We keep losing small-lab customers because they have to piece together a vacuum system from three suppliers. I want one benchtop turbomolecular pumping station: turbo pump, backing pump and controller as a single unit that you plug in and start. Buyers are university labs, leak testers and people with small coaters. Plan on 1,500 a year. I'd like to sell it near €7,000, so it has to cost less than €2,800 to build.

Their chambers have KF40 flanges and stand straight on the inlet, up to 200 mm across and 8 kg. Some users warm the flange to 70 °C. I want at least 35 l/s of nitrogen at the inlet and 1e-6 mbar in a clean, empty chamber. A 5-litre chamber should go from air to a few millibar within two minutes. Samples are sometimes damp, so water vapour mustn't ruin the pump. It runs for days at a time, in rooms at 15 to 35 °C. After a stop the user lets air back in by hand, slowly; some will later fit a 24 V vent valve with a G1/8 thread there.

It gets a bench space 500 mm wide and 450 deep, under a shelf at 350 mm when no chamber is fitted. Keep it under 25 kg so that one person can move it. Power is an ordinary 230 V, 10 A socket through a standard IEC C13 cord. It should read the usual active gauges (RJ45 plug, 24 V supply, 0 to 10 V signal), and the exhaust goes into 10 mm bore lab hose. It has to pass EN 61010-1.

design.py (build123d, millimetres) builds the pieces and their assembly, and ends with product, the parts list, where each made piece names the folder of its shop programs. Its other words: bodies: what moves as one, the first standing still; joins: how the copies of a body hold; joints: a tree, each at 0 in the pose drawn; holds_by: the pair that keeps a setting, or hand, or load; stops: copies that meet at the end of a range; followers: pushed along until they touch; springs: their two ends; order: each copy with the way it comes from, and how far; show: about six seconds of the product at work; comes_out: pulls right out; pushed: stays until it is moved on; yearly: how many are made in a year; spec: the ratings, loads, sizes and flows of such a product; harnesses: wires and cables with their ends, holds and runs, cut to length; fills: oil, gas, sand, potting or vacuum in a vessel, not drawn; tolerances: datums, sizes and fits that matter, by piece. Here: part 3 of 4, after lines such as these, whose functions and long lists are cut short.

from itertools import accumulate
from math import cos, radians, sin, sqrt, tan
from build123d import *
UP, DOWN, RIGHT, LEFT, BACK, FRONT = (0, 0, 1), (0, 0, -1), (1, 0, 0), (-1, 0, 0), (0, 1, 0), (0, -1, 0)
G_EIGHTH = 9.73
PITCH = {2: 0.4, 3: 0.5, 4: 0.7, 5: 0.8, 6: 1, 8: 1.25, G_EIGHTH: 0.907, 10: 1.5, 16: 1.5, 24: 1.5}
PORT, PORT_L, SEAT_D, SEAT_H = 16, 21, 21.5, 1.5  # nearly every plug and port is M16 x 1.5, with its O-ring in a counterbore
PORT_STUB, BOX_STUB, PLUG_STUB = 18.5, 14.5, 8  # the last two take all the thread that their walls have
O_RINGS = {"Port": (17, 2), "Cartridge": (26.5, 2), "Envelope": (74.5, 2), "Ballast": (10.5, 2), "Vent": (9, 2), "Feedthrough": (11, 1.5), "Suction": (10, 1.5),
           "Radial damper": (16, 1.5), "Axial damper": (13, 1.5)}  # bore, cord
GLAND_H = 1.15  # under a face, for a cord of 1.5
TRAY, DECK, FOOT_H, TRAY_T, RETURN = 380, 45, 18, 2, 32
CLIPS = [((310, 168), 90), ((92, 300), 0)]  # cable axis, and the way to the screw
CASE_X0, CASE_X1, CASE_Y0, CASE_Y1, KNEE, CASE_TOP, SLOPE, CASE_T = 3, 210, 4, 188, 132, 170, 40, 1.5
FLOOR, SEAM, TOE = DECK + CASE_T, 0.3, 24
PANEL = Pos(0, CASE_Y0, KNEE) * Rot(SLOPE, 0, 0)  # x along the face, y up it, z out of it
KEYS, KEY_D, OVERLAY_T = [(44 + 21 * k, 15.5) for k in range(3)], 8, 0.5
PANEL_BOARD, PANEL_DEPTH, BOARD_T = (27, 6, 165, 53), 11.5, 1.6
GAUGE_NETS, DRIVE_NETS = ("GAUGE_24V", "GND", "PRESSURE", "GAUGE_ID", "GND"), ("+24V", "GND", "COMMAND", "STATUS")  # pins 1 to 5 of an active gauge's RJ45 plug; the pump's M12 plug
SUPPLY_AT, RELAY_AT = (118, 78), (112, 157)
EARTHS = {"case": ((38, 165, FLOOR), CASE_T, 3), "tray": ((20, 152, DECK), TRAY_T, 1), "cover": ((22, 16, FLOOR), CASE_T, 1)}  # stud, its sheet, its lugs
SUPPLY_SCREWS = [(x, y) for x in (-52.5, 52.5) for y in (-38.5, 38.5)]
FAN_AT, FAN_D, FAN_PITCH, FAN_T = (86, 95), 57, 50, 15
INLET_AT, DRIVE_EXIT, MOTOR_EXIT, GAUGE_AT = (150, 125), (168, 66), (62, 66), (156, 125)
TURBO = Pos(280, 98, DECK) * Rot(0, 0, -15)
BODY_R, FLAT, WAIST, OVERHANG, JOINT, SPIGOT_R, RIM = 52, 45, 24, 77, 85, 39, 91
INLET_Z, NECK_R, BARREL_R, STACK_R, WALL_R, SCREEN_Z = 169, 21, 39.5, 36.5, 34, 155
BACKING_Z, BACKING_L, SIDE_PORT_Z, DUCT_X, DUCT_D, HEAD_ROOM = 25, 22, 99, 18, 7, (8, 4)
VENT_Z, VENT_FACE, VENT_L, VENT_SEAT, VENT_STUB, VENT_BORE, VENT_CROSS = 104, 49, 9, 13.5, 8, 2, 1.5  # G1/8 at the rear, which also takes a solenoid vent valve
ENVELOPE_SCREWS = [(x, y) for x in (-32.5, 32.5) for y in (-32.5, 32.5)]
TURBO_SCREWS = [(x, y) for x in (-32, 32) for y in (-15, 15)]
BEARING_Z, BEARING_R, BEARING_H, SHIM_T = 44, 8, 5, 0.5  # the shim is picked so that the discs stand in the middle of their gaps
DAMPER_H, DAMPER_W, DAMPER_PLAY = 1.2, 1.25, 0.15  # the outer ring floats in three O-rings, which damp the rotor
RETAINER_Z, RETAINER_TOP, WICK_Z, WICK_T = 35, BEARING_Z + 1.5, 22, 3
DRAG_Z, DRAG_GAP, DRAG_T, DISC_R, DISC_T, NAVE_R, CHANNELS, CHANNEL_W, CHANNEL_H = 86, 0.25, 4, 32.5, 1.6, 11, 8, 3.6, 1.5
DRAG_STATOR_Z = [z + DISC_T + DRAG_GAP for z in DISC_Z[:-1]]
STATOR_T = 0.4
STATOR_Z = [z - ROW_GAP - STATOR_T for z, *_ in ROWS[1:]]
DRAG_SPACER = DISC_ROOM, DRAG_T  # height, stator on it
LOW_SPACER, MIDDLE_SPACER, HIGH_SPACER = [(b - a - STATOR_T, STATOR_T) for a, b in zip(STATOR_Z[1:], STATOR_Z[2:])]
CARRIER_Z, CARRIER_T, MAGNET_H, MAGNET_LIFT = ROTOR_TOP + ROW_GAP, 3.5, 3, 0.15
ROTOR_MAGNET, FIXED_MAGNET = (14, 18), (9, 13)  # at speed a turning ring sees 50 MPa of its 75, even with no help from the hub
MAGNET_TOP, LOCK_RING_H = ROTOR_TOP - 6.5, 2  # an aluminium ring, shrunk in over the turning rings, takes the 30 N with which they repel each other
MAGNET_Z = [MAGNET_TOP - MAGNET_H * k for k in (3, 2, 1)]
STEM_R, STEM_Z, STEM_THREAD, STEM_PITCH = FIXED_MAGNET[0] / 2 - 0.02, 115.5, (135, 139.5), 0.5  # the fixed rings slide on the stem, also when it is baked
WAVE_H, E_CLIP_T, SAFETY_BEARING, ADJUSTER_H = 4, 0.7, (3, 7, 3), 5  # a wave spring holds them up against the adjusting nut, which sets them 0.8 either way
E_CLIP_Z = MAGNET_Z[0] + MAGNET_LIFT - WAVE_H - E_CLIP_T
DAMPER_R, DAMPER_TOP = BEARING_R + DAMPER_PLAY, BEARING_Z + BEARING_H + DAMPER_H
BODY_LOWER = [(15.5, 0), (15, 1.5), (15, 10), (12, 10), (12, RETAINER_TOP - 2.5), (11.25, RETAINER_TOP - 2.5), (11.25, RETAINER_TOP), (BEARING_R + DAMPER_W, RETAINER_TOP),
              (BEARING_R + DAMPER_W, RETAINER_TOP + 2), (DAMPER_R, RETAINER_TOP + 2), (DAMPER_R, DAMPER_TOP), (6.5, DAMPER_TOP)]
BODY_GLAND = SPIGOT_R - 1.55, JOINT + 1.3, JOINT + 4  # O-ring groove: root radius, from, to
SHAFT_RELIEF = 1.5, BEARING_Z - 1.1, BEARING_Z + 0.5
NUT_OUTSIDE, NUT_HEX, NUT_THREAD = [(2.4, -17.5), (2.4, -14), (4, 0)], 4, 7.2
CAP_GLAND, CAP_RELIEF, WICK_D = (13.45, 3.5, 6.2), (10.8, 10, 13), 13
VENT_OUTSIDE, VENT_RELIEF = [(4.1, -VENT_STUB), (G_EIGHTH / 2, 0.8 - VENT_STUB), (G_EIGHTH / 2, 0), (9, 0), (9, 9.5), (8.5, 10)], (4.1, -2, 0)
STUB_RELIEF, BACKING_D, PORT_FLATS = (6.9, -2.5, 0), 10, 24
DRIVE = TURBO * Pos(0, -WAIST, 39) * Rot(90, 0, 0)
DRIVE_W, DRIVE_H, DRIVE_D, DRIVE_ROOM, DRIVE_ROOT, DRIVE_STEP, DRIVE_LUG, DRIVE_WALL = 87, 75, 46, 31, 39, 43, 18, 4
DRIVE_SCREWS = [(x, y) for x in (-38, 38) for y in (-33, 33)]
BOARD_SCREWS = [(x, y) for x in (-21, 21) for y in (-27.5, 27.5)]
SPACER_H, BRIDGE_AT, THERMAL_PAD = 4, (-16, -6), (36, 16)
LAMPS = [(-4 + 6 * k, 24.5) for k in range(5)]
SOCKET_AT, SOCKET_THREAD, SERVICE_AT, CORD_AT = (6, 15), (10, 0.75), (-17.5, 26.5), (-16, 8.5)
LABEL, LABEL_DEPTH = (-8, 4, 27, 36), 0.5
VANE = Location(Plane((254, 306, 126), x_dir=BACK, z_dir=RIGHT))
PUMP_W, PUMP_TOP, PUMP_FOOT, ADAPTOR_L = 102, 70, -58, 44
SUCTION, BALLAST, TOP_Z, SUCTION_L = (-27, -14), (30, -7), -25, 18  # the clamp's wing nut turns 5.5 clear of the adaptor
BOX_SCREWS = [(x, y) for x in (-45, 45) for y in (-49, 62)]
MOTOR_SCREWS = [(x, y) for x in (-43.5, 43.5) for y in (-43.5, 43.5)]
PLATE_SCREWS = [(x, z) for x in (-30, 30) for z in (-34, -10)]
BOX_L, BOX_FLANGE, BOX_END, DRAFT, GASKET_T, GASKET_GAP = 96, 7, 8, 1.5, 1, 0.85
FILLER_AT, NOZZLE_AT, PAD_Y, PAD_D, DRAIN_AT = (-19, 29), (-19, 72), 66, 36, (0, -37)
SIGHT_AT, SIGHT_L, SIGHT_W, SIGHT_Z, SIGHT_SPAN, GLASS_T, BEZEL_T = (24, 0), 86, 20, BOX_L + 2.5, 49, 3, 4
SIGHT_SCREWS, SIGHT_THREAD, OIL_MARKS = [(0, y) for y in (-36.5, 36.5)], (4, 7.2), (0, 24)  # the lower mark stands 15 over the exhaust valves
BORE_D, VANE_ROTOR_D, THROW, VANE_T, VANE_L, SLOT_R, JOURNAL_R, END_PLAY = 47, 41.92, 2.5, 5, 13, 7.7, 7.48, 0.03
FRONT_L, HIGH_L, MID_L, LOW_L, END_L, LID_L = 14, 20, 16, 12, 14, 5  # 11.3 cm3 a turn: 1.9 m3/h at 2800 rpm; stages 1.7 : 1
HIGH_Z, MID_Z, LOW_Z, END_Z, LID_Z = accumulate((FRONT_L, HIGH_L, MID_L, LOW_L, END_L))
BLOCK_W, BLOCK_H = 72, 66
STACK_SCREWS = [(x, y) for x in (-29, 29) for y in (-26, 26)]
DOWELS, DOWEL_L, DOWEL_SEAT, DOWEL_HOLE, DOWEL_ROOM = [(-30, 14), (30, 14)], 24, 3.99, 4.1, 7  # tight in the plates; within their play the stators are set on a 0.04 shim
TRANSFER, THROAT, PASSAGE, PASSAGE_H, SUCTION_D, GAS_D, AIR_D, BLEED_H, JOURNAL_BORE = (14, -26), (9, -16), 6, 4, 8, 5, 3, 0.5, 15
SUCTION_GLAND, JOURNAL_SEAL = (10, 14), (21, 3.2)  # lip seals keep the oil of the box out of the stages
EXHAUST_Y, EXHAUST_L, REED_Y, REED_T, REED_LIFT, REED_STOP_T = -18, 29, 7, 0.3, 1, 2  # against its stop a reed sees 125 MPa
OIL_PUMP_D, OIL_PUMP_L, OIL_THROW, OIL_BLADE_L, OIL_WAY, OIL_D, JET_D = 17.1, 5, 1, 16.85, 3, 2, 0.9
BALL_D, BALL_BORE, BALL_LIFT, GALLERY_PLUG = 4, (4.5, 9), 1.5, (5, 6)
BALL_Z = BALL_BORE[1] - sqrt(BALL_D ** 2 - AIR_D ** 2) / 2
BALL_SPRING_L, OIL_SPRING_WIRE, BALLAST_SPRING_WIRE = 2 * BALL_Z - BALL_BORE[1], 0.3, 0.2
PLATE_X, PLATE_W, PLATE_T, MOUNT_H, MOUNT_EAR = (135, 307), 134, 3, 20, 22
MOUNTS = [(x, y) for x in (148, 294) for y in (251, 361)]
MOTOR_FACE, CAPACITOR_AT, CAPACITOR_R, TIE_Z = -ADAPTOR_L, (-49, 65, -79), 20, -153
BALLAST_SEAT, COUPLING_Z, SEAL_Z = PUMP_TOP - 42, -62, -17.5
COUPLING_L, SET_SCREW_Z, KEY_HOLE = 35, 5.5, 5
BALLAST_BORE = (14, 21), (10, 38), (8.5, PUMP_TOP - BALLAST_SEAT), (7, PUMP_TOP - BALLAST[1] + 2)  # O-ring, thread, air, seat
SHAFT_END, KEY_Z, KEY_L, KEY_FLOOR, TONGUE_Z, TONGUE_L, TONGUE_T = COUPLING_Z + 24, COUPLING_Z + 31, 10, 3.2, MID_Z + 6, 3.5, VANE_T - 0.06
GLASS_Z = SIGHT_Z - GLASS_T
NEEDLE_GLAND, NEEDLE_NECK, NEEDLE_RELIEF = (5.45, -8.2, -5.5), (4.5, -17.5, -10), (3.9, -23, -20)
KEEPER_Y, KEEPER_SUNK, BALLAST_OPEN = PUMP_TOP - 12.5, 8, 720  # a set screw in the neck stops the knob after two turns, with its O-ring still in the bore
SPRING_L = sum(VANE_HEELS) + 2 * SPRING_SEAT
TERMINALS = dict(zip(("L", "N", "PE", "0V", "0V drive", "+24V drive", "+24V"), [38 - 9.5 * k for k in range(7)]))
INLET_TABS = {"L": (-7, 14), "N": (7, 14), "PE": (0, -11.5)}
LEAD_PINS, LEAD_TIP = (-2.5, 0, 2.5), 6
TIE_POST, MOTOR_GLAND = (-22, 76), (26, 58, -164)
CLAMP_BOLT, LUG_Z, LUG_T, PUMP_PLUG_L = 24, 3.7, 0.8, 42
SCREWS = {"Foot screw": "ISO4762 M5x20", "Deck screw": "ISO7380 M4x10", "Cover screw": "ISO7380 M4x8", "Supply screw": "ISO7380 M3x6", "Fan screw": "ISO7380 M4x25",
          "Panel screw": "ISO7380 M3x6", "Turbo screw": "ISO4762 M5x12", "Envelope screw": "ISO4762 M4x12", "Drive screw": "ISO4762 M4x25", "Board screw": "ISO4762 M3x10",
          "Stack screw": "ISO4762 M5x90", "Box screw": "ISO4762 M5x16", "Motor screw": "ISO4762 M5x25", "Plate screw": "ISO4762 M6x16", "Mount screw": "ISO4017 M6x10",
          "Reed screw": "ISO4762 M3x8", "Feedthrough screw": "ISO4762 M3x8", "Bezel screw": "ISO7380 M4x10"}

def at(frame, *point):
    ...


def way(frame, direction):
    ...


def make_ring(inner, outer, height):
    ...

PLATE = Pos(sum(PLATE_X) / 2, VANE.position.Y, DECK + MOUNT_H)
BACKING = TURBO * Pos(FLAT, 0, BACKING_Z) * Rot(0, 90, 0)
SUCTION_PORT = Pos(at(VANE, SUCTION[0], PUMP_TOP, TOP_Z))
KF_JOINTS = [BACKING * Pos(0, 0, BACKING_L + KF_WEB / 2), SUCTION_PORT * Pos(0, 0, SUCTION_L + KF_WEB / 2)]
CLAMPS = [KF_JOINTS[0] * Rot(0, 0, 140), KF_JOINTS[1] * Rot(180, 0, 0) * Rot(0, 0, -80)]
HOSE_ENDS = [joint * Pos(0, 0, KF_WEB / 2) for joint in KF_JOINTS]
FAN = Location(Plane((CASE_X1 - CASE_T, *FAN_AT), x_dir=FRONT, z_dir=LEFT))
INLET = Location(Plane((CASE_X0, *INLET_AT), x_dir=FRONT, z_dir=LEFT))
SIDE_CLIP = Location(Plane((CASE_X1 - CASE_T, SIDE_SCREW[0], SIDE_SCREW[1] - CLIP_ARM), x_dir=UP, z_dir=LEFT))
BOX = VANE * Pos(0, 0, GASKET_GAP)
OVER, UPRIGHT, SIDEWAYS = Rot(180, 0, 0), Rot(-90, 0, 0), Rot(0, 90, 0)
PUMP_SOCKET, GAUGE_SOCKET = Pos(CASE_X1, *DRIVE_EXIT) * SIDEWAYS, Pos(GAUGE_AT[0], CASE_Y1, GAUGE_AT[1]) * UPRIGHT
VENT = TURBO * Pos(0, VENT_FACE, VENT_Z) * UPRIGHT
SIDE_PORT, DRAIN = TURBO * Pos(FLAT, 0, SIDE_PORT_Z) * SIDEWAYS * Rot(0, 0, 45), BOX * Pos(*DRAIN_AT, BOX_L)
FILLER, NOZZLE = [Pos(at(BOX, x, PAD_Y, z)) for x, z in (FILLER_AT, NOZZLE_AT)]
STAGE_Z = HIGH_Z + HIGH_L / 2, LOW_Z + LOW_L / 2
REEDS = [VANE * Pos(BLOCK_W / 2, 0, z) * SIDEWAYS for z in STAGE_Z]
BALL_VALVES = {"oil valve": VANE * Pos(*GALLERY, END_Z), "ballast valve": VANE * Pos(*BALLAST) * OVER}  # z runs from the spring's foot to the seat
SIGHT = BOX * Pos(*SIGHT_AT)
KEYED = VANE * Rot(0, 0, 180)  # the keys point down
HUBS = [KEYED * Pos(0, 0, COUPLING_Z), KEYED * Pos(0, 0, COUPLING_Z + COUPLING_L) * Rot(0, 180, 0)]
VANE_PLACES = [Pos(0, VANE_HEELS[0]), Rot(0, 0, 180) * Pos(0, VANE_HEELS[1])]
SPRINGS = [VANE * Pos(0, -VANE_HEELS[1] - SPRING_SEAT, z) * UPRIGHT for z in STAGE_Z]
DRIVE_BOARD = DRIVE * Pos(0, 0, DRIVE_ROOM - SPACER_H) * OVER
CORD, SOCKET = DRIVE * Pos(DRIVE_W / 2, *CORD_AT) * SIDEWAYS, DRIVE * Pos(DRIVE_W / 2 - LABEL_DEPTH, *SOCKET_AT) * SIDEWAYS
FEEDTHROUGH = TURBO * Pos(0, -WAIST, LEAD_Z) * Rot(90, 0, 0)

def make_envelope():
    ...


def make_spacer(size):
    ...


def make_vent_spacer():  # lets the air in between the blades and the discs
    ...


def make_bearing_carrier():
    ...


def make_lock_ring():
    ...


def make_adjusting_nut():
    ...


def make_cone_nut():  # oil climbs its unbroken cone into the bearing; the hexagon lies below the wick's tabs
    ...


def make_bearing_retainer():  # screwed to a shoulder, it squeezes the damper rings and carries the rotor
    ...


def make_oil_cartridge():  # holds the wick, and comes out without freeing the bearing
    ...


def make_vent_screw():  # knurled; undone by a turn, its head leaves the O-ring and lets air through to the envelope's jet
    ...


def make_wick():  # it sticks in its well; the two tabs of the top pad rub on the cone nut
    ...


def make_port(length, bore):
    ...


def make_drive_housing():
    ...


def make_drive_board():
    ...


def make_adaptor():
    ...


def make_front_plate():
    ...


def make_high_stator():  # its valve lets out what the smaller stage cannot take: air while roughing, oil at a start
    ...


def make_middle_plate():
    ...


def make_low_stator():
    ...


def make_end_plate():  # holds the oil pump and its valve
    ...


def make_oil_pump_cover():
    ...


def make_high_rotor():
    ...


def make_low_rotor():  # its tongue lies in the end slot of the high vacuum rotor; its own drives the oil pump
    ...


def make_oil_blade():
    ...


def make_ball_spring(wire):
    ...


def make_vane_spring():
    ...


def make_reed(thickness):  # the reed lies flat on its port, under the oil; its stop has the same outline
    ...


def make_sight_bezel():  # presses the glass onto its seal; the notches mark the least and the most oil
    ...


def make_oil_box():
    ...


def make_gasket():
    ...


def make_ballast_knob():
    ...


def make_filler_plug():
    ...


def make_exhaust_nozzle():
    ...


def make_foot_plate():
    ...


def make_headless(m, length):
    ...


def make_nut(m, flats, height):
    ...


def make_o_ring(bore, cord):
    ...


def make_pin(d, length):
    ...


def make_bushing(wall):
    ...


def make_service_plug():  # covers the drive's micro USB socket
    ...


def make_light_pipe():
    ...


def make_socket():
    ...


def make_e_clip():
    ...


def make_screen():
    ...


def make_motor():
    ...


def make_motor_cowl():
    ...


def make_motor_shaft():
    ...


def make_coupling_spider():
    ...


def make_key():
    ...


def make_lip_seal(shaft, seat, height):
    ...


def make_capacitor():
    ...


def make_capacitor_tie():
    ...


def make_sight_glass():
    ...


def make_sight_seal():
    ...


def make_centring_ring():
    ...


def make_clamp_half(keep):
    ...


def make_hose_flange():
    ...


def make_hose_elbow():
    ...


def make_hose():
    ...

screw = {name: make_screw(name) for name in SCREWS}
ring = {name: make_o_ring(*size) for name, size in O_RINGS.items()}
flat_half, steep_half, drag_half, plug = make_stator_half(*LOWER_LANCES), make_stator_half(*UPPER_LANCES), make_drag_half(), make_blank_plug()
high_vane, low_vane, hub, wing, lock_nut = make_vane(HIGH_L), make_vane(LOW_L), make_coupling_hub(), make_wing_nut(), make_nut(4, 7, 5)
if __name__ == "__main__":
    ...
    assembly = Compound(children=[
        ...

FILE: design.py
        TURBO * Pos(0, 0, MAGNET_TOP) * make_lock_ring(),  # Magnet lock ring-1
        TURBO * Pos(0, 0, BEARING_Z + BEARING_H) * make_ring(5.05, 8, SHIM_T),  # Bearing shim-1
        TURBO * Pos(0, 0, BEARING_Z) * make_ring(5, 8.5, BEARING_H),  # Bearing inner ring-1
        TURBO * Pos(0, 0, BEARING_Z) * make_ring(8.6, 2 * BEARING_R, BEARING_H),  # Bearing outer ring-1
        TURBO * Pos(0, 0, BEARING_Z + BEARING_H / 2) * ring["Radial damper"],  # Radial damper O-ring-1
        *[TURBO * Pos(0, 0, z - DAMPER_H / 2) * ring["Axial damper"] for z in (DAMPER_TOP, BEARING_Z)],  # Axial damper O-ring
        TURBO * make_bearing_retainer(),  # Bearing retainer-1
        TURBO * Pos(0, 0, BEARING_Z) * make_cone_nut(),  # Cone nut-1
        TURBO * make_oil_cartridge(),  # Oil cartridge-1
        *[TURBO * Pos(0, 0, WICK_Z + k * WICK_T) * make_wick() for k in range(4)],  # Wick
        TURBO * Pos(0, 0, sum(CAP_GLAND[1:]) / 2) * ring["Cartridge"],  # Cartridge O-ring-1
        *[TURBO * Pos(0, 0, z) * Rot(0, 0, a) * drag_half for z in DRAG_STATOR_Z for a in (0, 180)],  # Drag stator half
        *[TURBO * Pos(0, 0, z + STATOR_T) * Rot(0, 0, a) * OVER * flat_half for z in STATOR_Z[:3] for a in (180, 0)],  # Lower stator half
        *[TURBO * Pos(0, 0, z + STATOR_T) * Rot(0, 0, a) * OVER * steep_half for z in STATOR_Z[3:] for a in (180, 0)],  # Upper stator half
        *[TURBO * Pos(0, 0, z + DRAG_T) * make_spacer(DRAG_SPACER) for z in DRAG_STATOR_Z[:-1]],  # Drag spacer
        TURBO * Pos(0, 0, DRAG_STATOR_Z[-1] + DRAG_T) * make_vent_spacer(),  # Vent spacer-1
        *[TURBO * Pos(0, 0, z + STATOR_T) * make_spacer(LOW_SPACER) for z in STATOR_Z[:2] + STATOR_Z[4:]],  # Low spacer
        TURBO * Pos(0, 0, STATOR_Z[2] + STATOR_T) * make_spacer(MIDDLE_SPACER),  # Middle spacer-1
        TURBO * Pos(0, 0, STATOR_Z[3] + STATOR_T) * make_spacer(HIGH_SPACER),  # High spacer-1
        TURBO * make_bearing_carrier(),  # Bearing carrier-1
        TURBO * Pos(0, 0, MAGNET_TOP + MAGNET_LIFT) * make_adjusting_nut(),  # Adjusting nut-1
        *[TURBO * Pos(0, 0, z + MAGNET_LIFT) * make_ring(*FIXED_MAGNET, MAGNET_H) for z in MAGNET_Z],  # Fixed magnet
        TURBO * Pos(0, 0, E_CLIP_Z + E_CLIP_T) * make_ring(9.2, 12, WAVE_H),  # Wave spring-1
        TURBO * Pos(0, 0, E_CLIP_Z) * make_e_clip(),  # Stem clip-1
        TURBO * Pos(0, 0, STEM_Z) * make_ring(*SAFETY_BEARING),  # Safety bearing-1
        TURBO * Pos(0, 0, sum(BODY_GLAND[1:]) / 2) * ring["Envelope"],  # Envelope O-ring-1
        TURBO * make_envelope(),  # Envelope-1
        *[TURBO * Pos(*p, OVERHANG + 4) * OVER * screw["Envelope screw"] for p in ENVELOPE_SCREWS],  # Envelope screw
        TURBO * Pos(0, 0, SCREEN_Z) * make_screen(),  # Inlet screen-1
        *[p * Pos(0, 0, -SEAT_H / 2) * ring["Port"] for p in (BACKING, SIDE_PORT, SUCTION_PORT, DRAIN, FILLER, NOZZLE)],  # Port O-ring
        BACKING * make_port(BACKING_L, BACKING_D),  # Backing port-1
        *[p * plug for p in (SIDE_PORT, DRAIN)],  # Blank plug
        VENT * make_vent_screw(),  # Vent screw-1
        VENT * Pos(0, 0, -SEAT_H / 2) * ring["Vent"],  # Vent O-ring-1
        *[TURBO * Pos(*p, -TRAY_T) * OVER * screw["Turbo screw"] for p in TURBO_SCREWS],  # Turbo screw
        DRIVE * make_drive_housing(),  # Drive housing-1
        *[DRIVE * Pos(*p, DRIVE_LUG) * screw["Drive screw"] for p in DRIVE_SCREWS],  # Drive screw
        *[DRIVE * Pos(*p, DRIVE_ROOM - SPACER_H) * make_ring(3.2, 6, SPACER_H) for p in BOARD_SCREWS],  # Board spacer
        DRIVE_BOARD * Pos(*BRIDGE_AT, -SPACER_H / 2) * Box(*THERMAL_PAD, SPACER_H + 0.5),  # Thermal pad-1
        DRIVE_BOARD * make_drive_board(),  # Drive board-1
        *[DRIVE_BOARD * Pos(*p, BOARD_T) * screw["Board screw"] for p in BOARD_SCREWS],  # Board screw
        *[DRIVE * Pos(DRIVE_W / 2 - LABEL_DEPTH, *p) * SIDEWAYS * make_light_pipe() for p in LAMPS],  # Light pipe
        SOCKET * make_socket(),  # Valve socket-1
        DRIVE * Pos(DRIVE_W / 2, *SERVICE_AT) * SIDEWAYS * make_service_plug(),  # Service plug-1
        CORD * make_bushing(DRIVE_WALL),  # Drive bushing-1

        VANE * make_adaptor(),  # Adaptor-1
        VANE * Pos(0, 0, SEAL_Z - 7) * make_lip_seal(10, 22, 7),  # Shaft seal-1
        VANE * Pos(*SUCTION, -GLAND_H / 2) * ring["Suction"],  # Suction O-ring-1
        VANE * make_front_plate(),  # Front plate-1
        *[VANE * Pos(*p, z + (length - DOWEL_L) / 2) * make_pin(4, DOWEL_L) for z, length in ((0, FRONT_L), (MID_Z, MID_L), (END_Z, END_L)) for p in DOWELS],  # Dowel
        *[VANE * p * Pos(0, 0, JOURNAL_SEAL[1] - 3) * make_lip_seal(2 * JOURNAL_R, JOURNAL_SEAL[0], 3) for p in (Pos(0, 0, HIGH_Z) * OVER, Pos(0, 0, END_Z))],  # Journal seal
        VANE * Pos(0, 0, HIGH_Z) * make_high_stator(),  # High vacuum stator-1
        KEYED * make_high_rotor(),  # High vacuum rotor-1
        *[VANE * Pos(0, 0, HIGH_Z) * p * high_vane for p in VANE_PLACES],  # Long vane
        VANE * Pos(0, 0, MID_Z) * make_middle_plate(),  # Middle plate-1
        VANE * Pos(BLOCK_W / 2, 0, MID_Z + MID_L / 2) * SIDEWAYS * make_headless(5, 5),  # Gallery plug-1
        VANE * Pos(0, 0, LOW_Z) * make_low_stator(),  # Low vacuum stator-1
        VANE * make_low_rotor(),  # Low vacuum rotor-1
        *[VANE * Pos(0, 0, LOW_Z) * p * low_vane for p in VANE_PLACES],  # Short vane
        *[p * make_vane_spring() for p in SPRINGS],  # Vane spring
        *[p * make_pin(2, 28) for p in SPRINGS],  # Spring pin
        VANE * Pos(0, 0, END_Z) * make_end_plate(),  # End plate-1
        *[p * Pos(0, 0, BALL_Z) * Sphere(BALL_D / 2) for p in BALL_VALVES.values()],  # Valve ball
        BALL_VALVES["oil valve"] * make_ball_spring(OIL_SPRING_WIRE),  # Oil valve spring-1
        BALL_VALVES["ballast valve"] * make_ball_spring(BALLAST_SPRING_WIRE),  # Ballast valve spring-1
        VANE * Pos(0, OIL_THROW, LID_Z - OIL_PUMP_L) * make_oil_blade(),  # Oil pump blade-1
        VANE * Pos(0, 0, LID_Z) * make_oil_pump_cover(),  # Oil pump cover-1
        *[VANE * Pos(*p, LID_Z + LID_L) * screw["Stack screw"] for p in STACK_SCREWS],  # Stack screw
        *[p * make_reed(REED_T) for p in REEDS],  # Exhaust reed
        *[p * Pos(0, REED_Y, REED_T) * make_ring(3.2, 9, REED_LIFT) for p in REEDS],  # Reed washer
        *[p * Pos(0, 0, REED_T + REED_LIFT) * make_reed(REED_STOP_T) for p in REEDS],  # Reed stop
        *[p * Pos(0, REED_Y, REED_T + REED_LIFT + REED_STOP_T) * screw["Reed screw"] for p in REEDS],  # Reed screw
        VANE * Pos(0, 0, (GASKET_GAP - GASKET_T) / 2) * make_gasket(),  # Box gasket-1
        BOX * make_oil_box(),  # Oil box-1
        *[BOX * Pos(*p, BOX_FLANGE) * screw["Box screw"] for p in BOX_SCREWS],  # Box screw
        SIGHT * Pos(0, 0, GLASS_Z - GLAND_H / 2) * make_sight_seal(),  # Sight seal-1
        SIGHT * Pos(0, 0, GLASS_Z) * make_sight_glass(),  # Sight glass-1
        SIGHT * Pos(0, 0, SIGHT_Z) * make_sight_bezel(),  # Sight bezel-1
        *[SIGHT * Pos(*p, SIGHT_Z + BEZEL_T) * screw["Bezel screw"] for p in SIGHT_SCREWS],  # Bezel screw
        FILLER * Rot(0, 0, -20) * make_filler_plug(),  # Filler plug-1
        NOZZLE * make_exhaust_nozzle(),  # Exhaust nozzle-1
        SUCTION_PORT * make_port(SUCTION_L, SUCTION_D),  # Suction port-1
        VANE * Pos(BALLAST[0], PUMP_TOP, TOP_Z) * UPRIGHT * make_ballast_knob(),  # Ballast knob-1
        VANE * Pos(BALLAST[0], PUMP_TOP + sum(NEEDLE_GLAND[1:]) / 2, TOP_Z) * UPRIGHT * ring["Ballast"],  # Ballast O-ring-1
        KEYED * Pos(0, KEY_FLOOR, KEY_Z) * make_key(),  # Shaft key-1
        *[p * hub for p in HUBS],  # Coupling hub
        *[p * Pos(0, KEY_FLOOR + 3 + 8, SET_SCREW_Z) * UPRIGHT * make_headless(4, 8) for p in HUBS],  # Set screw
        VANE * Pos(PUMP_W / 2 - KEEPER_SUNK, KEEPER_Y, TOP_Z) * SIDEWAYS * make_headless(4, 8),  # Set screw-3
        VANE * Pos(0, 0, COUPLING_Z + 11) * make_coupling_spider(),  # Coupling spider-1
        VANE * make_motor(),  # Pump motor-1
        VANE * make_motor_cowl(),  # Motor cowl-1
        KEYED * make_motor_shaft(),  # Motor shaft-1
        *[VANE * Pos(*p, MOTOR_FACE - 13) * OVER * screw["Motor screw"] for p in MOTOR_SCREWS],  # Motor screw
        VANE * Pos(CAPACITOR_AT) * make_capacitor(),  # Capacitor-1
        VANE * Pos(CAPACITOR_AT) * Pos(0, 0, 3) * make_nut(8, 13, 4),  # Capacitor nut-1
        VANE * Pos(0, 0, TIE_Z) * make_capacitor_tie(),  # Capacitor tie-1
        PLATE * make_foot_plate(),  # Foot plate-1
        *[Pos(at(VANE, x, PUMP_FOOT - PLATE_T, z)) * OVER * screw["Plate screw"] for x, z in PLATE_SCREWS],  # Plate screw
        *[Pos(*p, DECK + MOUNT_H + PLATE_T) * screw["Mount screw"] for p in MOUNTS],  # Mount screw

        *[p * make_centring_ring() for p in KF_JOINTS],  # Centring ring
        *[p * make_o_ring(18, 5) for p in KF_JOINTS],  # Centring seal
        make_hose(),  # Foreline hose-1
        HOSE_ENDS[0] * make_hose_flange(),  # Hose flange-1
        make_hose_elbow(),  # Hose elbow-1
        *[p * make_clamp_half(Keep.BOTTOM) for p in CLAMPS],  # Clamp bolt half
        *[p * make_clamp_half(Keep.TOP) for p in CLAMPS],  # Clamp nut half
        *[p * Pos(CLAMP_BOLT, 0) * Rot(0, a, 0) * wing for p, a in zip(CLAMPS, (-45, 25))],  # Clamp wing nut
    ])


def made(name, material, finish, **more):
    return {name: {"folder": name.lower().replace(" ", "_"), "material": material, "finish": finish, **more}}


def bought(what, material, finish, grams=None, **more):
    return {"bought": what, "material": material, "finish": finish, **({"grams": grams} if grams else {}), **more}


def thread(male, m, start, direction, length, pitch=None):
    return {"male": male, "d": m, "pitch": pitch or PITCH[m], "from": start, "to": tuple(Vector(start) + Vector(direction) * length)}


def port_thread(place, direction, depth=PORT_L, m=PORT):
    return thread(False, m, tuple(Vector(place) + Vector(direction) * SEAT_H), direction, depth - SEAT_H)


def stub_thread(length, start=STUB_RELIEF[1]):
    return [thread(True, PORT, (0, 0, start), DOWN, length + start)]


def copies(name, first, last=None):
    return [f"{name}-{k}" for k in (range(first, last + 1) if last else range(1, first + 1))]


def join(names, to, how):
    return [[name, to, how] for name in names]


def put(names, side=None, travel=30, **more):
    return {"put": [names] if isinstance(names, str) else names, **({"from": side, "travel": travel} if side else {}), **more}


def group(name, steps, side, travel):
    return [{"group": name, "steps": steps}, put("@" + name, side, travel)]


def stator_row(spacer, name, k):
    return [put(spacer, DOWN, 110), put(f"{name} stator half-{2 * k - 1}", way(TURBO, BACK), 60), put(f"{name} stator half-{2 * k}", way(TURBO, FRONT), 60)]


def vane_rotor(rotor, vane, k):
    return group(rotor.lower(), [put(f"{rotor}-1"), put(f"{vane}-2", DOWN), put(f"Vane spring-{k}", UP, 40), put(f"Spring pin-{k}", UP, 40), put(f"{vane}-1", UP)], RIGHT, 100)


def terminals(on, by, out, pins):
    return {"on": on, "by": by, "at": tuple(sum(map(Vector, pins.values()), Vector()) / len(pins)), "out": out, "pins": pins, **({"row": UP} if by == "fork" else {})}


def supply_end(*names):
    return terminals("Power supply-1", "fork", LEFT, {n: (SUPPLY_AT[0] - 57, SUPPLY_AT[1] + TERMINALS[n], FLOOR + 19) for n in names})


def relay_end(side, *names):
    return terminals("Motor relay-1", "fork", (side, 0, 0), {n: (RELAY_AT[0] + 24 * side, RELAY_AT[1] + y, FLOOR + 15) for n, y in zip(names, (-12.7, 12.7))})


def cable(kind, start, end, cores):
    return {"kind": kind, "d": 6, "from": start, "to": end, "cores": [[net, str(k), str(k), *rest] for k, (net, *rest) in enumerate(cores, 1)]}


DRIVE_CORES = [("+24V", "supply.+24V drive", 0.5, "red", 3.3), ("GND", "supply.0V drive", 0.5, "black", 3.3), ("COMMAND", "panel.7", 0.25, "white", 0.01), ("STATUS", "panel.8", 0.25, "grey", 0.01)]
HARNESSES = [
    {"name": "Mains", "after": "Mount screw-4",
     "ends": {"inlet": terminals("Mains inlet-1", "spade 4.8", RIGHT, {n: at(INLET, *p, -25) for n, p in INLET_TABS.items()}),
              "supply": supply_end("L", "N", "PE"), "relay": relay_end(-1, "1", "2"),
              **{name: {"on": f"Earth stud-{k}", "by": "ring M4", "at": at(Pos(EARTHS[name][0]), 0, 0, LUG_Z), "out": out, "row": UP}
                 for k, name, out in zip((1, 2, 3), EARTHS, (FRONT, FRONT, BACK))},
              "jacket": {"by": "strip", "at": (MOTOR_EXIT[0], CASE_Y1 - 14, MOTOR_EXIT[1]), "along": BACK},
              "motor": {"on": "Pump motor-1", "by": "lead", "at": at(VANE, *MOTOR_GLAND), "out": LEFT}},
     "holds": {"branch": {"at": (36, 122, 88), "along": UP},
               "bush": {"by": "Case bushing-1", "at": (MOTOR_EXIT[0], CASE_Y1, MOTOR_EXIT[1]), "along": BACK},
               "clip": {"by": "Cable clip-2", "at": (*CLIPS[1][0], DECK + 4.2), "along": BACK}},
     "runs": [["inlet", 60, "branch"], ["branch", 35, "supply"], ["branch", 65, "relay"], ["branch", 75, "case"], ["branch", 55, "tray"], ["branch", 170, "cover"], ["branch", 70, "jacket"],
              ["jacket", 14, "bush", 125, "clip", 240, (70, 365, 75), (45, 365, 145), "motor"]],
     "wires": [["L", "inlet.L", "supply.L", "0.75 mm2 brown", 1.6], ["N", "inlet.N", "supply.N", "0.75 mm2 blue", 1.6], ["PE", "inlet.PE", "case.1", "0.75 mm2 green-yellow"],
               ["L", "supply.L", "relay.1", "0.75 mm2 brown", 1.1], ["PE", "supply.PE", "case.2", "0.75 mm2 green-yellow"],
               ["MOTOR", "relay.2", "jacket.1", "0.75 mm2 brown", 1.1], ["N", "supply.N", "jacket.2", "0.75 mm2 blue", 1.1], ["PE", "case.2", "jacket.3", "0.75 mm2 green-yellow"],
               *[["PE", "case.3", f"{name}.1", "0.75 mm2 green-yellow"] for name in ("tray", "cover")]],
     "cables": [cable("3x0.75 cable", "jacket", "motor", [("MOTOR", "brown", 1.1), ("N", "blue", 1.1), ("PE", "green-yellow")])]},
    {"name": "Control", "after": "Turbo screw-4",
     "ends": {"panel": {"board": "Panel board-1", "ref": "J1"}, "supply": supply_end("0V", "0V drive", "+24V drive", "+24V"), "relay": relay_end(1, "3", "4"),
              "fan": {"on": "Fan frame-1", "by": "lead", "at": at(FAN, -30, 15, FAN_T / 2), "out": BACK},
              "pump": {"on": "Pump socket-1", "by": "lead", "at": at(PUMP_SOCKET, 0, 0, -12), "out": LEFT},
              "gauge": {"on": "Gauge socket-1", "by": "lead", "at": at(GAUGE_SOCKET, 0, 0, -20), "out": FRONT}},
     "holds": {"side": {"by": "Cable clip-3", "at": at(SIDE_CLIP, 0, 0, 4.2), "along": BACK}, "branch": {"at": (175, 162, 95), "along": UP},
               "tape": {"by": "tape", "on": "Power supply-1", "at": (*SUPPLY_AT, FLOOR + 32), "along": LEFT}},
     "runs": [{"via": ["panel", 190, "side", 60, "branch"], "cover": "ties"}, ["branch", 118, "tape", 110, (41, 75, 85), "supply"], ["branch", 50, "relay"], ["branch", 60, "fan"],
              ["branch", 45, "pump"], ["branch", 50, "gauge"]],
     "wires": [["+24V", "supply.+24V", "panel.1", "AWG22 red", 0.25], ["GND", "supply.0V", "panel.2", "AWG22 black", 0.25],
               ["FUSED", "panel.3", "fan.1", "AWG26 red", 0.07], ["FAN", "panel.4", "fan.2", "AWG26 black", 0.07],
               ["FUSED", "panel.5", "relay.3", "AWG24 red", 0.02], ["RELAY", "panel.6", "relay.4", "AWG24 violet", 0.02],
               *[[net, source, f"pump.{k}", f"{mm2} mm2 {colour}", amps] for k, (net, source, mm2, colour, amps) in enumerate(DRIVE_CORES, 1)],
               *[[net, f"panel.{8 + k}", f"gauge.{k}", f"AWG26 {colour}", 0.1] for k, (net, colour) in enumerate(zip(GAUGE_NETS, ("red", "black", "white", "orange", "grey")), 1)]]},
    {"name": "Pump lead", "after": "Pump plug-1",
     "ends": {"plug": {"on": "Pump socket-1", "drawn": "Pump plug-1", "by": "M12 4", "at": at(PUMP_SOCKET, 0, 0, PUMP_PLUG_L), "out": RIGHT},
              "cores": {"by": "strip", "at": at(CORD, 0, 0, -10), "along": way(CORD, DOWN)},
              "drive": {"board": "Drive board-1", "ref": "J1", "after": "Drive bushing-1", "fitted_in_place": True}},
     "holds": {"clip": {"by": "Cable clip-1", "at": (*CLIPS[0][0], DECK + 4.2), "along": RIGHT}, "entry": {"by": "Drive bushing-1", "at": at(CORD, 0, 0), "along": way(CORD, DOWN)}},
     "runs": [["plug", 63, "clip", 180, (344, 152, 49), (355, 110, 49), (350, 72, 49), "entry", 10, "cores"], ["cores", 48, "drive"]],
     "wires": [[net, f"cores.{k}", f"drive.{k}", f"0.5 mm2 {colour}", amps] for k, (net, *_, colour, amps) in enumerate(DRIVE_CORES, 1)],
     "cables": [cable("4x0.5 cable", "plug", "cores", [(net, colour, amps) for net, *_, colour, amps in DRIVE_CORES])]},
    {"name": "Turbo motor", "after": "Blank plug-1",
     "ends": {"header": terminals("Feedthrough-1", "solder", way(FEEDTHROUGH, UP), {n: at(FEEDTHROUGH, x, 0, LEAD_TIP) for n, x in zip("UVW", LEAD_PINS)}), "drive": {"board": "Drive board-1", "ref": "J2"}},
     "runs": [["header", 85, at(DRIVE, 8, 5, 10), at(DRIVE, -15, 0, 8), "drive"]],
     "wires": [[n, f"header.{n}", f"drive.{k}", f"AWG22 {colour} silicone", 2.8] for k, n, colour in zip((1, 2, 3), "UVW", ("red", "yellow", "blue"))]},
    {"name": "Capacitor", "after": "Capacitor tie-1",
     "ends": {"cap": {"on": "Capacitor-1", "by": "lead", "at": at(VANE * Pos(CAPACITOR_AT), CAPACITOR_R - 0.7, 0, -104), "out": BACK},
              "box": {"on": "Pump motor-1", "by": "lead", "at": at(VANE, -5, 64, -150), "out": LEFT}},
     "runs": [{"via": ["cap", 46, "box"], "cover": "grey sleeve"}],
     "wires": [["MOTOR", "cap.1", "box.1", "0.5 mm2 white", 0.7], ["AUXILIARY", "cap.2", "box.2", "0.5 mm2 white", 0.7]]},

    {"name": "Vent valve", "after": "Valve socket-1",
     "ends": {"socket": {"on": "Valve socket-1", "by": "lead", "at": at(SOCKET, 0, 0, -7), "out": way(SOCKET, DOWN)}, "drive": {"board": "Drive board-1", "ref": "J3"}},
     "runs": [["socket", 45, "drive"]],
     "wires": [["VALVE_FUSED", "drive.1", "socket.1", "AWG26 brown", 0.08], ["VALVE", "drive.2", "socket.2", "AWG26 blue", 0.08]]},
]

ALU, SHEET, IRON, STAINLESS, FKM = "aluminium 6061-T6", "steel DC01", "cast iron", "stainless steel 304", "rubber FKM"
GREY, MOTOR_GREY, BLACK, RUBBER = "#c8c8cb paint", "#a9aaad paint", "black plastic", "black rubber"
FAN_UNIT, KEY_UNIT, BEARING_UNIT = "axial fan 60 x 15, 24 V 1.5 W", "tact switch 6 x 6 with round cap, 0.25 travel, 3.5 N", "hybrid ceramic ball bearing 625, 5 x 16 x 5, open, 120000 rpm in oil"
TURBO_MOTOR, PUMP_MOTOR = "frameless brushless motor 24 V 80 W 90000 rpm, potted for vacuum", "induction motor 230 V 160 W 2800 rpm with thermal cut-out"
COUPLING, HOSE, CLAMP, RING = "jaw coupling 14, bores 10", "corrugated vacuum hose KF16 with elbow", "KF16 hinged clamp", "KF16 centring ring with FKM O-ring"
NORMAL, DRIVE_OUT, PORT_OUT = way(PANEL, UP), way(DRIVE, UP), way(TURBO, RIGHT)
VANES = [(f"{name}-{k}", f"{name.lower()} {k}", stator, z, side) for name, stator, z in
         (("Long vane", "High vacuum stator-1", STAGE_Z[0]), ("Short vane", "Low vacuum stator-1", STAGE_Z[1])) for k, side in ((1, UP), (2, DOWN))]
MAGNET_STACK = [*copies("Rotor magnet", 3), "Magnet lock ring-1"]
KEY_NAMES, KEY_TRAVEL = ("start key", "select key", "enter key"), 0.25

product = {
    "name": "Turbomolecular pumping station",
    "yearly": 1500,
    "pieces": {
        **made("Tray", SHEET, GREY), **made("Case", SHEET, GREY), **made("Cover", SHEET, GREY), **made("Panel bracket", SHEET, "zinc steel"),
        **made("Overlay", "PET", "#c4c4c7 plastic"), **made("Display window", "acrylic", "#17563a clear plastic"), **made("Panel board", "FR4", "green plastic"),
        **made("Turbo body", ALU, "aluminium", threads=[port_thread((FLAT, 0, BACKING_Z), LEFT), thread(False, 24, (0, 0, 10), UP, BODY_LOWER[4][1] - 10)]),
        **made("Envelope", ALU, "polished aluminium", threads=[port_thread((FLAT, 0, SIDE_PORT_Z), LEFT, FLAT - STACK_R), port_thread((0, VENT_FACE, VENT_Z), FRONT, VENT_L, G_EIGHTH)]),
        **made("Turbo rotor", "aluminium 7075-T6", "aluminium"), **made("Magnet lock ring", "aluminium 7075-T6", "aluminium"),
        **made("Turbo shaft", "stainless steel 17-4PH", "stainless steel", threads=[thread(True, 4, (0, 0, SHAFT_RELIEF[1]), DOWN, 4.9)]),
        **made("Cone nut", "stainless steel 303", "stainless steel", threads=[thread(False, 4, (0, 0, 0), DOWN, NUT_THREAD)]),
        **made("Lower stator half", "aluminium 5052-H32", "aluminium"), **made("Upper stator half", "aluminium 5052-H32", "aluminium"),
        **made("Drag stator half", ALU, "aluminium"), **made("Drag spacer", ALU, "aluminium"), **made("Vent spacer", ALU, "aluminium"),
        **made("Low spacer", ALU, "aluminium"), **made("Middle spacer", ALU, "aluminium"), **made("High spacer", ALU, "aluminium"),
        **made("Bearing carrier", ALU, "aluminium", threads=[thread(True, 10, (0, 0, STEM_THREAD[0]), UP, STEM_THREAD[1] - STEM_THREAD[0], STEM_PITCH)]),
        **made("Adjusting nut", STAINLESS, "stainless steel", threads=[thread(False, 10, (0, 0, 0), UP, ADJUSTER_H, STEM_PITCH)]),
        **made("Bearing retainer", STAINLESS, "stainless steel", threads=[thread(True, 24, (0, 0, RETAINER_Z), UP, 7)]),
        **made("Vent screw", STAINLESS, "stainless steel", threads=[thread(True, G_EIGHTH, (0, 0, -VENT_STUB), UP, VENT_STUB + VENT_RELIEF[1])]),
        **made("Oil cartridge", ALU, "aluminium", threads=[thread(True, 24, (0, 0, CAP_RELIEF[2]), UP, 10.5)]), **made("Wick", "felt", "white felt"),
        **made("Backing port", STAINLESS, "stainless steel", threads=stub_thread(PORT_STUB)), **made("Suction port", STAINLESS, "stainless steel", threads=stub_thread(PORT_STUB)),
        **made("Blank plug", STAINLESS, "stainless steel", threads=stub_thread(PLUG_STUB)),
        **made("Drive housing", ALU, "#bdbdc0 paint"), **made("Drive board", "FR4", "green plastic"),
        **made("Adaptor", ALU, GREY, threads=[port_thread((SUCTION[0], PUMP_TOP, TOP_Z), FRONT), thread(False, 10, (BALLAST[0], PUMP_TOP - BALLAST_BORE[0][1], TOP_Z), FRONT, 17)]),
        **made("High vacuum stator", IRON, IRON), **made("Low vacuum stator", IRON, IRON),
        **made("Front plate", IRON, IRON), **made("Middle plate", IRON, IRON), **made("End plate", IRON, IRON), **made("Oil pump cover", IRON, IRON),
        **made("High vacuum rotor", "ductile iron", "steel"), **made("Low vacuum rotor", "ductile iron", "steel"),
        **made("Long vane", "phenolic laminate", "brown plastic"), **made("Short vane", "phenolic laminate", "brown plastic"), **made("Oil pump blade", "phenolic laminate", "brown plastic"),
        **made("Oil valve spring", STAINLESS, "stainless steel"), **made("Ballast valve spring", STAINLESS, "stainless steel"), **made("Reed stop", SHEET, "steel"),
        **made("Vane spring", STAINLESS, "stainless steel"), **made("Exhaust reed", "stainless spring steel 301", "stainless steel", flexible=True),
        **made("Oil box", "aluminium A356", GREY, threads=[port_thread((*DRAIN_AT, BOX_L), DOWN, BOX_END), *[port_thread((x, PAD_Y, z), FRONT, BOX_STUB) for x, z in (FILLER_AT, NOZZLE_AT)]]),
        **made("Box gasket", "rubber NBR", RUBBER), **made("Ballast knob", "acetal (POM)", "#77787b plastic", threads=[thread(True, 10, (0, 0, NEEDLE_RELIEF[1]), DOWN, 13)]),
        **made("Sight bezel", "mild steel S235", GREY), **made("Foot plate", SHEET, MOTOR_GREY),
        **made("Filler plug", "PA6-GF30", BLACK, threads=stub_thread(BOX_STUB, 0)), **made("Exhaust nozzle", "acetal (POM)", BLACK, threads=stub_thread(BOX_STUB)),

        **{name: {"bought": size, "finish": "stainless steel"} for name, size in SCREWS.items()},
        "Foot nut": bought("blind rivet nut M5, flat head", "steel", "zinc steel", threads=[thread(False, 5, (0, 0, 6), UP, 6)]),
        "Deck nut": {"bought": "CLINCH M4"}, "Cover nut": {"bought": "CLINCH M4"}, "Nut": {"bought": "ISO4032 M4"},
        "Earth stud": {"bought": "STUD M4x15"}, "Standoff": {"bought": "STANDOFF M3x10"}, "Capacitor nut": {"bought": "ISO4035 M8"},
        "Dowel": {"bought": "ISO2338 4x24"}, "Spring pin": {"bought": "ISO2338 2x28"}, "Stator pin": bought("spring pin ISO8752 3x8", STAINLESS, "stainless steel"),
        "Lock nut": {"bought": "ISO10511 M4"}, "Supply washer": {"bought": "ISO7089 M3"}, "Toothed washer": bought("toothed lock washer DIN6798 A 4.3", "steel", "zinc steel"),
        **{f"{name} O-ring": bought(f"ORING {bore}x{cord}", FKM, RUBBER) for name, (bore, cord) in O_RINGS.items()},
        "Foot": bought("rubber foot 30 x 18 with steel washer", "rubber", RUBBER),
        "Rubber mount": bought("flanged anti-vibration mount M6, 20 high", "rubber", RUBBER, 35, threads=[thread(False, 6, (0, 0, MOUNT_H), DOWN, 10)]),
        "Cable clip": bought("nylon P-clip 6", "PA6", BLACK),
        "Case bushing": bought("strain relief bush for 6 cable, 1.5 panel", "PA6", BLACK), "Drive bushing": bought("strain relief bush for 6 cable, 4 panel", "PA6", BLACK),
        "Mains inlet": bought("IEC 60320 C14 inlet with switch and 4 A slow fuse, 250 V", "PA6", BLACK, 25),
        "Power supply": bought("enclosed power supply 230 V to 24 V 108 W", "aluminium", "aluminium", 340, threads=[thread(False, 3, (*p, 0), UP, 2) for p in SUPPLY_SCREWS]),  # no screw may enter deeper
        "Motor relay": bought("solid state relay 230 V 10 A, input 24 V", "PBT-GF30", BLACK, 90),
        "Fan frame": bought(FAN_UNIT, "PBT-GF30", BLACK, 25), "Fan rotor": bought(FAN_UNIT, "PBT-GF30", BLACK, 15), "Fan guard": bought("fan guard 60", "steel", "black paint", 12),
        "Key switch": bought(KEY_UNIT, "PA6", BLACK), "Key button": bought(KEY_UNIT, "ABS", "#9b9c9f plastic"),
        "Turbo motor stator": bought(TURBO_MOTOR, "steel", "blackened steel", 60), "Turbo motor magnet": bought(TURBO_MOTOR, "steel", "steel", 13),
        "Feedthrough": bought("flanged hermetic three-pin header 5 A", STAINLESS, "stainless steel", 12),
        "Rotor magnet": bought("NdFeB ring magnet 18 x 14 x 3, N38UH, outside ground to h4", "NdFeB", "nickel", 2.3), "Fixed magnet": bought("NdFeB ring magnet 13 x 9 x 3, N38UH, bore H7", "NdFeB", "nickel", 1.6),
        "Wave spring": bought("crest-to-crest wave spring 12 x 9.2, 8 free, 15 N/mm", "stainless spring steel 301", "stainless steel", 0.6),
        "Stem clip": {"bought": "DIN6799 6", "finish": "stainless steel"}, "Bearing shim": bought("shim washer 5 x 8 x 0.5, in steps of 0.05", STAINLESS, "stainless steel"),
        "Bearing inner ring": bought(BEARING_UNIT, "stainless steel 440C", "steel", 1.5), "Bearing outer ring": bought(BEARING_UNIT, "stainless steel 440C", "steel", 3),
        "Safety bearing": bought("dry touchdown ball race 3 x 7 x 3", "stainless steel 440C", "steel", 0.5),
        "Inlet screen": bought("inlet screen KF40 with sprung rim", "stainless spring steel 301", "stainless steel", flexible=True),
        "Board spacer": bought("spacer sleeve 3.2 x 6 x 4", "aluminium", "aluminium"), "Thermal pad": bought("self-adhesive thermal gap pad 36 x 16 x 4.5", "silicone", "grey rubber"),
        "Light pipe": bought("headed light pipe 2 x 5.5", "PC", "#55585a plastic"),
        "Valve socket": bought("M8 panel socket, 2 poles, 30 V 3 A", "brass", "nickel", 6, threads=[{**thread(True, SOCKET_THREAD[0], (0, 0, 0), DOWN, 7), "pitch": SOCKET_THREAD[1]}]),
        "Service plug": bought("rubber blanking plug 16, head 21", "rubber EPDM", RUBBER), "Gauge socket": bought("RJ45 snap-in panel socket with leads", "PBT-GF30", BLACK, 6),
        "Pump socket": bought("M12 panel socket with leads, 4 poles, 60 V 4 A", "brass", "nickel", 18, threads=[thread(True, 16, (0, 0, 0), DOWN, 12), thread(False, 12, (0, 0, 4), DOWN, 8, 1)]),
        "Socket nut": bought("panel nut M16 x 1.5, 19 across flats", "brass", "nickel", threads=[thread(False, 16, (0, 0, 0), UP, 3)]),
        "Pump plug": bought("M12 moulded plug, 4 poles, 60 V 4 A", "PA6", BLACK, 15, threads=[thread(True, 12, (0, 0, -4), UP, 9, 1)]),
        "Journal seal": bought("shaft seal 15 x 21 x 3", FKM, RUBBER), "Shaft seal": bought("shaft seal 10 x 22 x 7", FKM, RUBBER),
        "Shaft key": bought("parallel key 3 x 3 x 10", "steel C45", "steel"), "Sight glass": bought("oblong sight glass 62 x 13 x 3", "glass", "clear"),
        "Sight seal": bought("round-cord sealing ring, cord 1.5, 130 long", FKM, RUBBER),
        "Set screw": {"bought": "ISO4026 M4x8"}, "Gallery plug": {"bought": "ISO4026 M5x5"},
        "Valve ball": bought("ground rubber ball 4, 90 Shore A", FKM, RUBBER), "Reed washer": bought("washer DIN7349 3.2 x 9 x 1", "steel", "steel"),
        "Coupling hub": bought(COUPLING, "aluminium", "aluminium", threads=[thread(False, 4, (0, 15, SET_SCREW_Z), FRONT, 9)]), "Coupling spider": bought(COUPLING, "TPU", "red plastic"),
        "Pump motor": bought(PUMP_MOTOR, "aluminium", "#bdbdc0 paint", 5000), "Motor cowl": bought(PUMP_MOTOR, "steel", MOTOR_GREY, 120), "Motor shaft": bought(PUMP_MOTOR, "steel", "steel"),
        "Capacitor": bought("motor capacitor 10 uF 450 V with stud and cap", "aluminium", "aluminium", 130, threads=[thread(True, 8, (0, 0, 0), UP, 11)]),
        "Capacitor tie": bought("cable tie 4.8", "PA6", BLACK, flexible=True),
        "Centring ring": bought(RING, STAINLESS, "stainless steel"), "Centring seal": bought(RING, FKM, RUBBER),
        "Foreline hose": bought(HOSE, STAINLESS, "stainless steel", flexible=True), "Hose flange": bought(HOSE, STAINLESS, "stainless steel"), "Hose elbow": bought(HOSE, STAINLESS, "stainless steel"),
        "Clamp nut half": bought(CLAMP, "aluminium", "polished aluminium"),
        "Clamp bolt half": bought(CLAMP, "aluminium", "polished aluminium", threads=[thread(True, 5, (CLAMP_BOLT, 9, 0), BACK, 17)]),
        "Clamp wing nut": bought(CLAMP, "PA6", "#b0252b plastic", threads=[thread(False, 5, (0, 9, 0), BACK, 19)]),
    },
    "bodies": {
        "frame": ["Tray-1"],
        "turbo rotor": ["Turbo shaft-1", "Turbo rotor-1", "Turbo motor magnet-1", *MAGNET_STACK, "Bearing shim-1", "Bearing inner ring-1", "Cone nut-1"],
        # The spider gives a little and the second rotor's tongue has play; they turn as one body
        "pump shaft": ["Motor shaft-1", *copies("Coupling hub", 2), *copies("Set screw", 2), "Coupling spider-1", "Shaft key-1", "High vacuum rotor-1", "Low vacuum rotor-1"],
        # Each spring pin lies free inside its spring, between two vanes; it goes with one of them
        "long vane 1": ["Long vane-1"], "long vane 2": ["Long vane-2", "Spring pin-1"], "short vane 1": ["Short vane-1"], "short vane 2": ["Short vane-2", "Spring pin-2"],
        **{name: [f"Key button-{k}"] for k, name in enumerate(KEY_NAMES, 1)},
        "fan": ["Fan rotor-1"],
        "oil blade": ["Oil pump blade-1"],
        **{name: [f"Valve ball-{k}"] for k, name in enumerate(BALL_VALVES, 1)},
        "ballast": ["Ballast knob-1", "Ballast O-ring-1"],
        "vent": ["Vent screw-1"],
    },
    "joins": [
        *join(copies("Foot nut", 4), "Tray-1", "crimp"), *join(copies("Deck nut", 16), "Tray-1", "press"), *[[f"Earth stud-{k}", f"{name.title()}-1", "press"] for k, name in enumerate(EARTHS, 1)],
        *join(["Mains inlet-1", "Gauge socket-1", "Case bushing-1"], "Case-1", "snap"),
        *join(copies("Cover nut", 4), "Cover-1", "press"), *join(copies("Cover nut", 5, 6) + copies("Standoff", 6), "Panel bracket-1", "press"),
        *join(["Cover-1", "Display window-1"], "Overlay-1", "glue"), *join(copies("Key switch", 3), "Panel board-1", "solder"),
        ["Turbo motor stator-1", "Turbo body-1", "glue"], ["Turbo motor magnet-1", "Turbo shaft-1", "glue"], ["Safety bearing-1", "Bearing carrier-1", "glue"],  # vacuum epoxy
        ["Turbo rotor-1", "Turbo shaft-1", "press"], *join(MAGNET_STACK, "Turbo rotor-1", "press"),  # shrunk, with the rotor at 150 C, the shaft from liquid nitrogen and the rings pressed home
        ["Inlet screen-1", "Envelope-1", "press"],  # it lies on the ledge and holds by its sprung fingers
        *join(copies("Light pipe", 5), "Drive housing-1", "glue"), ["Drive bushing-1", "Drive housing-1", "snap"], ["Service plug-1", "Drive housing-1", "press"],
        ["Thermal pad-1", "Drive housing-1", "glue"], ["Stator pin-1", "Turbo body-1", "press"], *join(copies("Wick", 4), "Oil cartridge-1", "press"),
        ["Shaft seal-1", "Adaptor-1", "press"], *join(["Journal seal-1", *copies("Dowel", 2)], "Front plate-1", "press"),
        *join(copies("Dowel", 3, 4), "Middle plate-1", "press"), *join(["Journal seal-2", *copies("Dowel", 5, 6)], "End plate-1", "press"),
        # Threadlocker wherever the vane pump shakes, and sealant on the gallery plug
        *join([*copies("Stack screw", 4), *copies("Box screw", 4), *copies("Motor screw", 4), *copies("Plate screw", 4), "Set screw-3"], "Adaptor-1", "glue"),
        *join(copies("Bezel screw", 2), "Oil box-1", "glue"), ["Gallery plug-1", "Middle plate-1", "glue"],
        *[[f"{name}-{k}", f"{seat}-{k}", "glue"] for name, seat, count in (("Mount screw", "Rubber mount", 4), ("Set screw", "Coupling hub", 2), ("Capacitor nut", "Capacitor", 1))
          for k in range(1, count + 1)],
        ["Reed screw-1", "High vacuum stator-1", "glue"], ["Reed screw-2", "Low vacuum stator-1", "glue"],
        ["Capacitor tie-1", "Capacitor-1", "tie"],
        *join(["Backing port-1", "Hose flange-1"], "Clamp bolt half-1", "clamp"), *join(["Suction port-1", "Hose elbow-1"], "Clamp bolt half-2", "clamp"),  # both halves grip
    ],
    "joints": [
        {"name": "turbo rotor", "type": "hinge", "on": "frame", "moves": "turbo rotor", "at": at(TURBO, 0, 0, BEARING_Z), "axis": DOWN},
        {"name": "pump shaft", "type": "hinge", "on": "frame", "moves": "pump shaft", "at": at(VANE, 0, 0), "axis": LEFT},
        *[{"name": body, "type": "slide", "on": "pump shaft", "moves": body, "at": at(VANE, 0, 0, z), "axis": side, "range": [0, 2 * THROW] if side == DOWN else [-2 * THROW, 0]}
          for _, body, _, z, side in VANES],
        *[{"name": name, "type": "slide", "on": "frame", "moves": name, "at": at(PANEL, *p), "axis": way(PANEL, DOWN), "range": [0, KEY_TRAVEL]} for name, p in zip(KEY_NAMES, KEYS)],
        {"name": "fan", "type": "hinge", "on": "frame", "moves": "fan", "at": at(FAN, 0, 0), "axis": LEFT},  # it blows out of the case, onto the turbo pump
        {"name": "oil blade", "type": "slide", "on": "pump shaft", "moves": "oil blade", "at": at(VANE, 0, 0, LID_Z - OIL_PUMP_L / 2), "axis": DOWN, "range": [0, 2 * OIL_THROW]},
        *[{"name": name, "type": "slide", "on": "frame", "moves": name, "at": at(p, 0, 0, BALL_Z), "axis": way(p, DOWN), "range": [0, BALL_LIFT], "holds_by": "load"} for name, p in BALL_VALVES.items()],
        {"name": "ballast", "type": "screw", "on": "frame", "moves": "ballast", "at": at(VANE, BALLAST[0], PUMP_TOP, TOP_Z), "axis": UP, "pitch": PITCH[10], "range": [0, BALLAST_OPEN],
         "holds_by": ["Ballast O-ring-1", "Adaptor-1"]},
        {"name": "vent", "type": "screw", "on": "frame", "moves": "vent", "at": at(VENT, 0, 0), "axis": way(VENT, UP), "pitch": PITCH[G_EIGHTH], "range": [0, 2520], "comes_out": True,
         "holds_by": ["Vent O-ring-1", "Vent screw-1"]},
    ],
    "stops": [{"joint": "ballast", "at": 0, "between": ["Ballast knob-1", "Adaptor-1"]}, {"joint": "ballast", "at": BALLAST_OPEN, "between": ["Ballast knob-1", "Set screw-3"]},
              {"joint": "vent", "at": 0, "between": ["Vent screw-1", "Envelope-1"]},
              {"joint": "oil valve", "at": 0, "between": ["Valve ball-1", "End plate-1"]}, {"joint": "ballast valve", "at": 0, "between": ["Valve ball-2", "Adaptor-1"]}],
    "followers": [*[{"joint": body, "between": [copy, stator], "toward": 1} for copy, body, stator, *_ in VANES], {"joint": "oil blade", "between": ["Oil pump blade-1", "End plate-1"], "pushed": True}],
    "springs": [*[{"copy": f"Vane spring-{k}", "from": [f"{name} 2", at(place, 0, 0)], "to": [f"{name} 1", at(place, 0, 0, SPRING_L)]}
                  for k, name, place in zip((1, 2), ("long vane", "short vane"), SPRINGS)],
                *[{"copy": f"{name.capitalize()} spring-1", "from": ["frame", at(p, 0, 0)], "to": [name, at(p, 0, 0, BALL_SPRING_L)]} for name, p in BALL_VALVES.items()]],
    "fills": [{"in": "Oil box-1", "of": "mineral oil", "litres": 0.22}],
    "harnesses": HARNESSES,
